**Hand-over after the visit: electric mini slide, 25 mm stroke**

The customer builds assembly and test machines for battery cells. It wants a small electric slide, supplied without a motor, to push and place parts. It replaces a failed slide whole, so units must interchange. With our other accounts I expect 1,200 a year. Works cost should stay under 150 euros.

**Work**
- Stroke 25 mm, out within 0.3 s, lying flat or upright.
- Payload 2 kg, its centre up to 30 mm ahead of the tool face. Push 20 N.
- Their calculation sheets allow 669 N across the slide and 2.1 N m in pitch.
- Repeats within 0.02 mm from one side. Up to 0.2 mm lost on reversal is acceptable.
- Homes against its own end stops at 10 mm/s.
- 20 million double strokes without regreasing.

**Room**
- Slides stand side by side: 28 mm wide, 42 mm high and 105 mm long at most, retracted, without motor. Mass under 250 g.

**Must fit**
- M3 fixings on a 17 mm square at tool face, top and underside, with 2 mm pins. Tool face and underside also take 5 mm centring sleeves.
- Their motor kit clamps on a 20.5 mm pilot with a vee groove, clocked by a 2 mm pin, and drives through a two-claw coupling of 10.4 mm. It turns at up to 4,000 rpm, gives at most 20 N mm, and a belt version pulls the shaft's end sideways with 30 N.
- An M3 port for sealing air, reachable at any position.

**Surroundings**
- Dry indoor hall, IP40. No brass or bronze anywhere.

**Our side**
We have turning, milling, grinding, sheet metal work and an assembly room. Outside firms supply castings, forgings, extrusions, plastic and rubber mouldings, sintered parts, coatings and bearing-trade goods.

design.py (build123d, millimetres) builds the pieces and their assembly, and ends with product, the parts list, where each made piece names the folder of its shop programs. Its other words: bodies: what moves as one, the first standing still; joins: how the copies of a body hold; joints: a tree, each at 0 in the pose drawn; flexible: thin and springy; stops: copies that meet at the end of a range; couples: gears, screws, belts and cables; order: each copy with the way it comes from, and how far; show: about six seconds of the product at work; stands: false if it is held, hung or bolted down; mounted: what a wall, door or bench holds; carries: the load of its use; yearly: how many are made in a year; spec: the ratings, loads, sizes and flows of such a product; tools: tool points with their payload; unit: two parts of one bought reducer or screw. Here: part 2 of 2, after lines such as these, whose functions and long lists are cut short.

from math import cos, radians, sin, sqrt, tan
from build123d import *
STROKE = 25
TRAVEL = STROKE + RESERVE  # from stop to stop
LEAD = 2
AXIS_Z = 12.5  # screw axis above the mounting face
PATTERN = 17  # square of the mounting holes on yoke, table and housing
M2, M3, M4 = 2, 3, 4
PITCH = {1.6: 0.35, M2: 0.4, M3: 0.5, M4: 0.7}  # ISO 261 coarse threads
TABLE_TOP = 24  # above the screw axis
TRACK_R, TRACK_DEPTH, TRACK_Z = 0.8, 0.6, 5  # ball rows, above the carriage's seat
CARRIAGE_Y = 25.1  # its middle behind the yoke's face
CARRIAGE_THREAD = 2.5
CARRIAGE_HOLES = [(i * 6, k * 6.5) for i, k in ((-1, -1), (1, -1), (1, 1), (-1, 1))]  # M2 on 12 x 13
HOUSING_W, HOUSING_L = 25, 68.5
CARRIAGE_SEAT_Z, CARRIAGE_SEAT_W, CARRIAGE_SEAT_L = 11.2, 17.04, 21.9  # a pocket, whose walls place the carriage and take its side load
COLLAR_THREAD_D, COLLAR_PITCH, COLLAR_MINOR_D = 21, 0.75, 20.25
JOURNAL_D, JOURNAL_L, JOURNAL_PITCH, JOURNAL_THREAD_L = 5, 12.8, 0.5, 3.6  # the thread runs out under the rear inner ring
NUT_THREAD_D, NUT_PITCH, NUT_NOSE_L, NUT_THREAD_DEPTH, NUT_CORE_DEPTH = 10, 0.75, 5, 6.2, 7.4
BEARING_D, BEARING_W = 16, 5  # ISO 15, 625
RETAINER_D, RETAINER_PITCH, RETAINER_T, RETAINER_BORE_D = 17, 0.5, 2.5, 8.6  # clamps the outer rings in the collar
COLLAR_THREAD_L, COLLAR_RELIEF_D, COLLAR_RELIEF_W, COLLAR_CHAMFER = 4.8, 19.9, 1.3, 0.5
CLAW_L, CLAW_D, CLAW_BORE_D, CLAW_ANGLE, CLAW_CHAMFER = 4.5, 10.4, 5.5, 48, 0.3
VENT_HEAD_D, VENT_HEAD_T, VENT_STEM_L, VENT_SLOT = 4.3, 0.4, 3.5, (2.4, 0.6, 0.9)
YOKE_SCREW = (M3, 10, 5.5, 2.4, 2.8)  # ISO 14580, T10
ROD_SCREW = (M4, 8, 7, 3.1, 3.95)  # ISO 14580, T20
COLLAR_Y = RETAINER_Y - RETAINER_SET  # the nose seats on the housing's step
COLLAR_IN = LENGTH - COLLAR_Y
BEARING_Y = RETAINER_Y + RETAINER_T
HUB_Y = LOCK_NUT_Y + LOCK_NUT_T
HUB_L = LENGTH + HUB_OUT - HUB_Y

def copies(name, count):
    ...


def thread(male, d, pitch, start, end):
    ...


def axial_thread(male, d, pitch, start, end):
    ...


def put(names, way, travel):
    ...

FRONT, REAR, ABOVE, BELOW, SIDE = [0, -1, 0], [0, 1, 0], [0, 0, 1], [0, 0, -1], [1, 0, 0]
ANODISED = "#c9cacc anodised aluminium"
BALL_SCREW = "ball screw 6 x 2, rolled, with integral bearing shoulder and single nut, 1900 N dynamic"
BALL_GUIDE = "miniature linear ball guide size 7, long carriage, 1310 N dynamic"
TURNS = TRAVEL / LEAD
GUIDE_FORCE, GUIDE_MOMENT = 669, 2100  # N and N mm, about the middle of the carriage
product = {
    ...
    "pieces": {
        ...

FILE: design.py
        "Collar": {"folder": "collar", "material": "aluminium 6061-T6", "finish": ANODISED,
                   "threads": [axial_thread(True, COLLAR_THREAD_D, COLLAR_PITCH, COLLAR_IN - COLLAR_RELIEF_W - COLLAR_THREAD_L, COLLAR_IN - COLLAR_RELIEF_W),
                               axial_thread(False, RETAINER_D, RETAINER_PITCH, 0, BEARING_Y - COLLAR_Y)]},
        "Claw hub": {"folder": "claw_hub", "material": "aluminium 6061-T6", "finish": "aluminium"},
        "Hole cap": {"folder": "hole_cap", "material": "rubber NBR", "finish": "black rubber"},
        "Access plug": {"folder": "access_plug", "material": "rubber NBR", "finish": "black rubber"},
        "Ball screw": {"bought": BALL_SCREW, "material": "bearing steel 100Cr6", "finish": "steel", "grams": 13,
                       "threads": [axial_thread(True, JOURNAL_D, JOURNAL_PITCH, JOURNAL_L, JOURNAL_L - JOURNAL_THREAD_L)]},
        "Ball nut": {"bought": BALL_SCREW, "material": "bearing steel 100Cr6", "finish": "steel", "grams": 10,
                     "threads": [axial_thread(True, NUT_THREAD_D, NUT_PITCH, 0, -NUT_NOSE_L)]},
        "Bearing inner ring": {"bought": "BEARING 625"},
        "Bearing outer ring": {"bought": "BEARING 625"},
        "Preload shim": {"bought": "precision shim ring 13.5 x 15.9 x 0.1, sold in steps of 0.01", "material": "stainless spring steel 301",
                         "finish": "stainless steel", "grams": 0.04},
        "Lock nut": {"bought": "ISO4035 M5x0.5", "finish": "stainless steel"},
        "Rail": {"bought": BALL_GUIDE, "material": "bearing steel 100Cr6", "finish": "steel", "grams": 13},
        "Carriage": {"bought": BALL_GUIDE, "material": "bearing steel 100Cr6", "finish": "steel", "grams": 13,
                     "threads": [thread(False, M2, PITCH[M2], (x, y, 0), (x, y, CARRIAGE_THREAD)) for x, y in CARRIAGE_HOLES]},
        "Carriage cap": {"bought": BALL_GUIDE, "material": "acetal (POM)", "finish": "black plastic", "grams": 0.5},
        "Vent plug": {"bought": "vent filter plug M3, sintered polyethylene", "material": "HDPE", "finish": "#0a7db4 plastic", "grams": 0.05,
                      "threads": [axial_thread(True, M3, PITCH[M3], 0, -VENT_STEM_L)]},
        "Key pin": {"bought": "spring pin ISO 8752 2 x 6", "material": "spring steel", "finish": "blackened steel", "grams": 0.1},
        "Dowel": {"bought": "ISO2338 2x6", "finish": "steel"},
        "Yoke screw": {"bought": "six-lobe cheese head screw ISO 14580 M3x10", "material": "bolt steel 23MnB4", "finish": "steel", "grams": 0.9,
                       "threads": [axial_thread(True, M3, PITCH[M3], 0, -YOKE_SCREW[1])]},
        "Rod screw": {"bought": "six-lobe cheese head screw ISO 14580 M4x8", "material": "bolt steel 23MnB4", "finish": "steel", "grams": 1.6,
                      "threads": [axial_thread(True, M4, PITCH[M4], 0, -ROD_SCREW[1])]},
        "Cover screw": {"bought": "ISO7045 M2x5", "finish": "blackened steel"},
        "Rail screw": {"bought": "ISO4762 M2x6", "finish": "steel"},
        "Carriage screw": {"bought": "ISO4762 M2x5", "finish": "steel"},
        "Clamp screw": {"bought": "ISO4762 M1.6x5", "finish": "steel"},
    },
    "bodies": {
        "housing": ["Housing-1"],
        "spindle": ["Ball screw-1", *copies("Bearing inner ring", 2), "Lock nut-1", "Claw hub-1", "Clamp screw-1"],
        "slide": ["Table-1", "Yoke plate-1", "Rail-1", *copies("Rail screw", 4), *copies("Yoke screw", 2), "Rod screw-1", "Rod-1", "Rod plug-1",
                  *copies("Dowel", 2), "Nut carrier-1", "Ball nut-1", "Glide ring-1", *copies("Buffer", 2)],
    },
    "joins": [
        ["Rod bush-1", "Housing-1", "press"],
        ["Wiper-1", "Rod bush-1", "snap"],
        ["Key pin-1", "Housing-1", "press"],
        # the next three are screwed home and bonded in the thread
        ["Rod plug-1", "Rod-1", "glue"],
        ["Nut carrier-1", "Rod-1", "glue"],
        ["Ball nut-1", "Nut carrier-1", "glue"],
        ["Buffer-1", "Nut carrier-1", "press"],
        ["Buffer-2", "Nut carrier-1", "glue"],
        ["Claw hub-1", "Ball screw-1", "clamp"],
        ["Glide ring-1", "Nut carrier-1", "snap"],
        *[[dowel, "Table-1", "press"] for dowel in copies("Dowel", 2)],
        *[[cap, "Housing-1", "press"] for cap in copies("Hole cap", 4) + copies("Access plug", 4)],
    ],
    "joints": [
        {"name": "stroke", "type": "slide", "on": "housing", "moves": "slide", "at": [0, CARRIAGE_Y, AXIS_Z], "axis": FRONT, "range": [0, TRAVEL]},
        {"name": "screw", "type": "hinge", "on": "housing", "moves": "spindle", "at": [0, BEARING_Y + BEARING_W, AXIS_Z], "axis": REAR,
         "range": [0, 360 * TURNS]},
    ],
    "couples": [{"follows": "stroke", "drive": "screw", "ratio": LEAD / 360, "between": ["Ball nut-1", "Ball screw-1"], "unit": True}],
    "stops": [
        {"joint": "stroke", "at": 0, "between": ["Buffer-2", "Retainer-1"]},
        {"joint": "stroke", "at": TRAVEL, "between": ["Buffer-1", "Housing-1"]},
    ],
    "order": [
        {"put": ["Housing-1"]},
        put(["Carriage-1", *copies("Carriage cap", 2)], ABOVE, 10),  # on a keeper, which the rail pushes out later
        put(copies("Carriage screw", 4), BELOW, 30),
        {"group": "rod", "steps": [{"put": ["Rod-1"]}, put("Rod plug-1", FRONT, 10)]},
        {"group": "bearing", "steps": [
            {"put": ["Collar-1"]},
            put(["Bearing inner ring-2", "Bearing outer ring-2"], FRONT, 15),
            put("Preload shim-1", FRONT, 10),
            put(["Bearing inner ring-1", "Bearing outer ring-1"], FRONT, 10),
            put("Retainer-1", FRONT, 5)]},
        # the clamp screw is started here, and tightened through the collar once the hub is on
        {"group": "hub", "steps": [{"put": ["Claw hub-1"]}, put("Clamp screw-1", SIDE, 12)]},
        {"group": "drive", "steps": [
            {"put": ["Ball screw-1", "Ball nut-1"]},
            put("Nut carrier-1", FRONT, 50),
            put("Glide ring-1", REAR, 30),
            put("Buffer-1", FRONT, 46),
            put("Buffer-2", REAR, 28),
            put("@rod", FRONT, 30),
            put("@bearing", REAR, 26),
            put("Lock nut-1", REAR, 14),
            put("@hub", REAR, 12)]},
        put("@drive", REAR, 78),
        put("Key pin-1", REAR, 20),
        {"group": "seal", "steps": [{"put": ["Rod bush-1"]}, put("Wiper-1", FRONT, 5)]},
        put("@seal", FRONT, 15),
        put("Front cover-1", FRONT, 10),
        put(copies("Cover screw", 4), FRONT, 14),
        put("Vent plug-1", ABOVE, 10),
        {"group": "table", "steps": [
            {"put": ["Table-1"]},
            put(copies("Dowel", 2), FRONT, 6),
            put("Rail-1", BELOW, 10),
            put(copies("Rail screw", 4), BELOW, 14)]},
        put("@table", REAR, 76),
        put("Yoke plate-1", FRONT, 10),
        put(copies("Yoke screw", 2), FRONT, 14),
        put("Rod screw-1", FRONT, 14),
        put(copies("Hole cap", 4) + copies("Access plug", 4), BELOW, 6),
    ],
    "show": [
        {"move": {"screw": 360 * TURNS}, "seconds": 2},
        {"move": {"screw": 180 * TURNS}, "seconds": 1},
        {"move": {"screw": 360 * TURNS}, "seconds": 1},
        {"move": {"screw": 0}, "seconds": 2},
    ],
    "tools": [{"on": "Yoke plate-1", "at": [0, 0, AXIS_Z], "payload_kg": 2}],
    "carries": [{"on": ["Table-1"], "newtons": 20}],
    "stands": False,
    "mounted": ["Housing-1"],
    "spec": {
        "size": [HUB_Y + HUB_L + CLAW_L, HOUSING_W, AXIS_Z + TABLE_TOP],
        "grams": 225,
        "ip": 40,
        "mates": [[name, f"holes {PATTERN}"] for name in ("Yoke plate-1", "Table-1", "Housing-1")],
        # rated is the most torque that the user's motor may put into the hub, in N mm
        "work": [{"drive": "screw", "by": "motor", "out": "stroke", "travel": STROKE, "newtons": 20, "rated": 20}],
        "loads": [{"on": "Yoke plate-1", "newtons": 20, "way": REAR, "at": [0, 0, AXIS_Z]},
                  {"on": "Yoke plate-1", "newtons": round(GUIDE_MOMENT / CARRIAGE_Y), "way": BELOW, "at": [0, 0, AXIS_Z]},
                  *[{"on": "Table-1", "newtons": GUIDE_FORCE, "way": way, "at": [0, CARRIAGE_Y, AXIS_Z + CARRIAGE_SEAT_Z + TRACK_Z]}
                    for way in (BELOW, ABOVE, SIDE)],
                  {"on": "Claw hub-1", "newtons": 30, "way": BELOW, "at": [0, HUB_Y + HUB_L, AXIS_Z]}],
    },
}
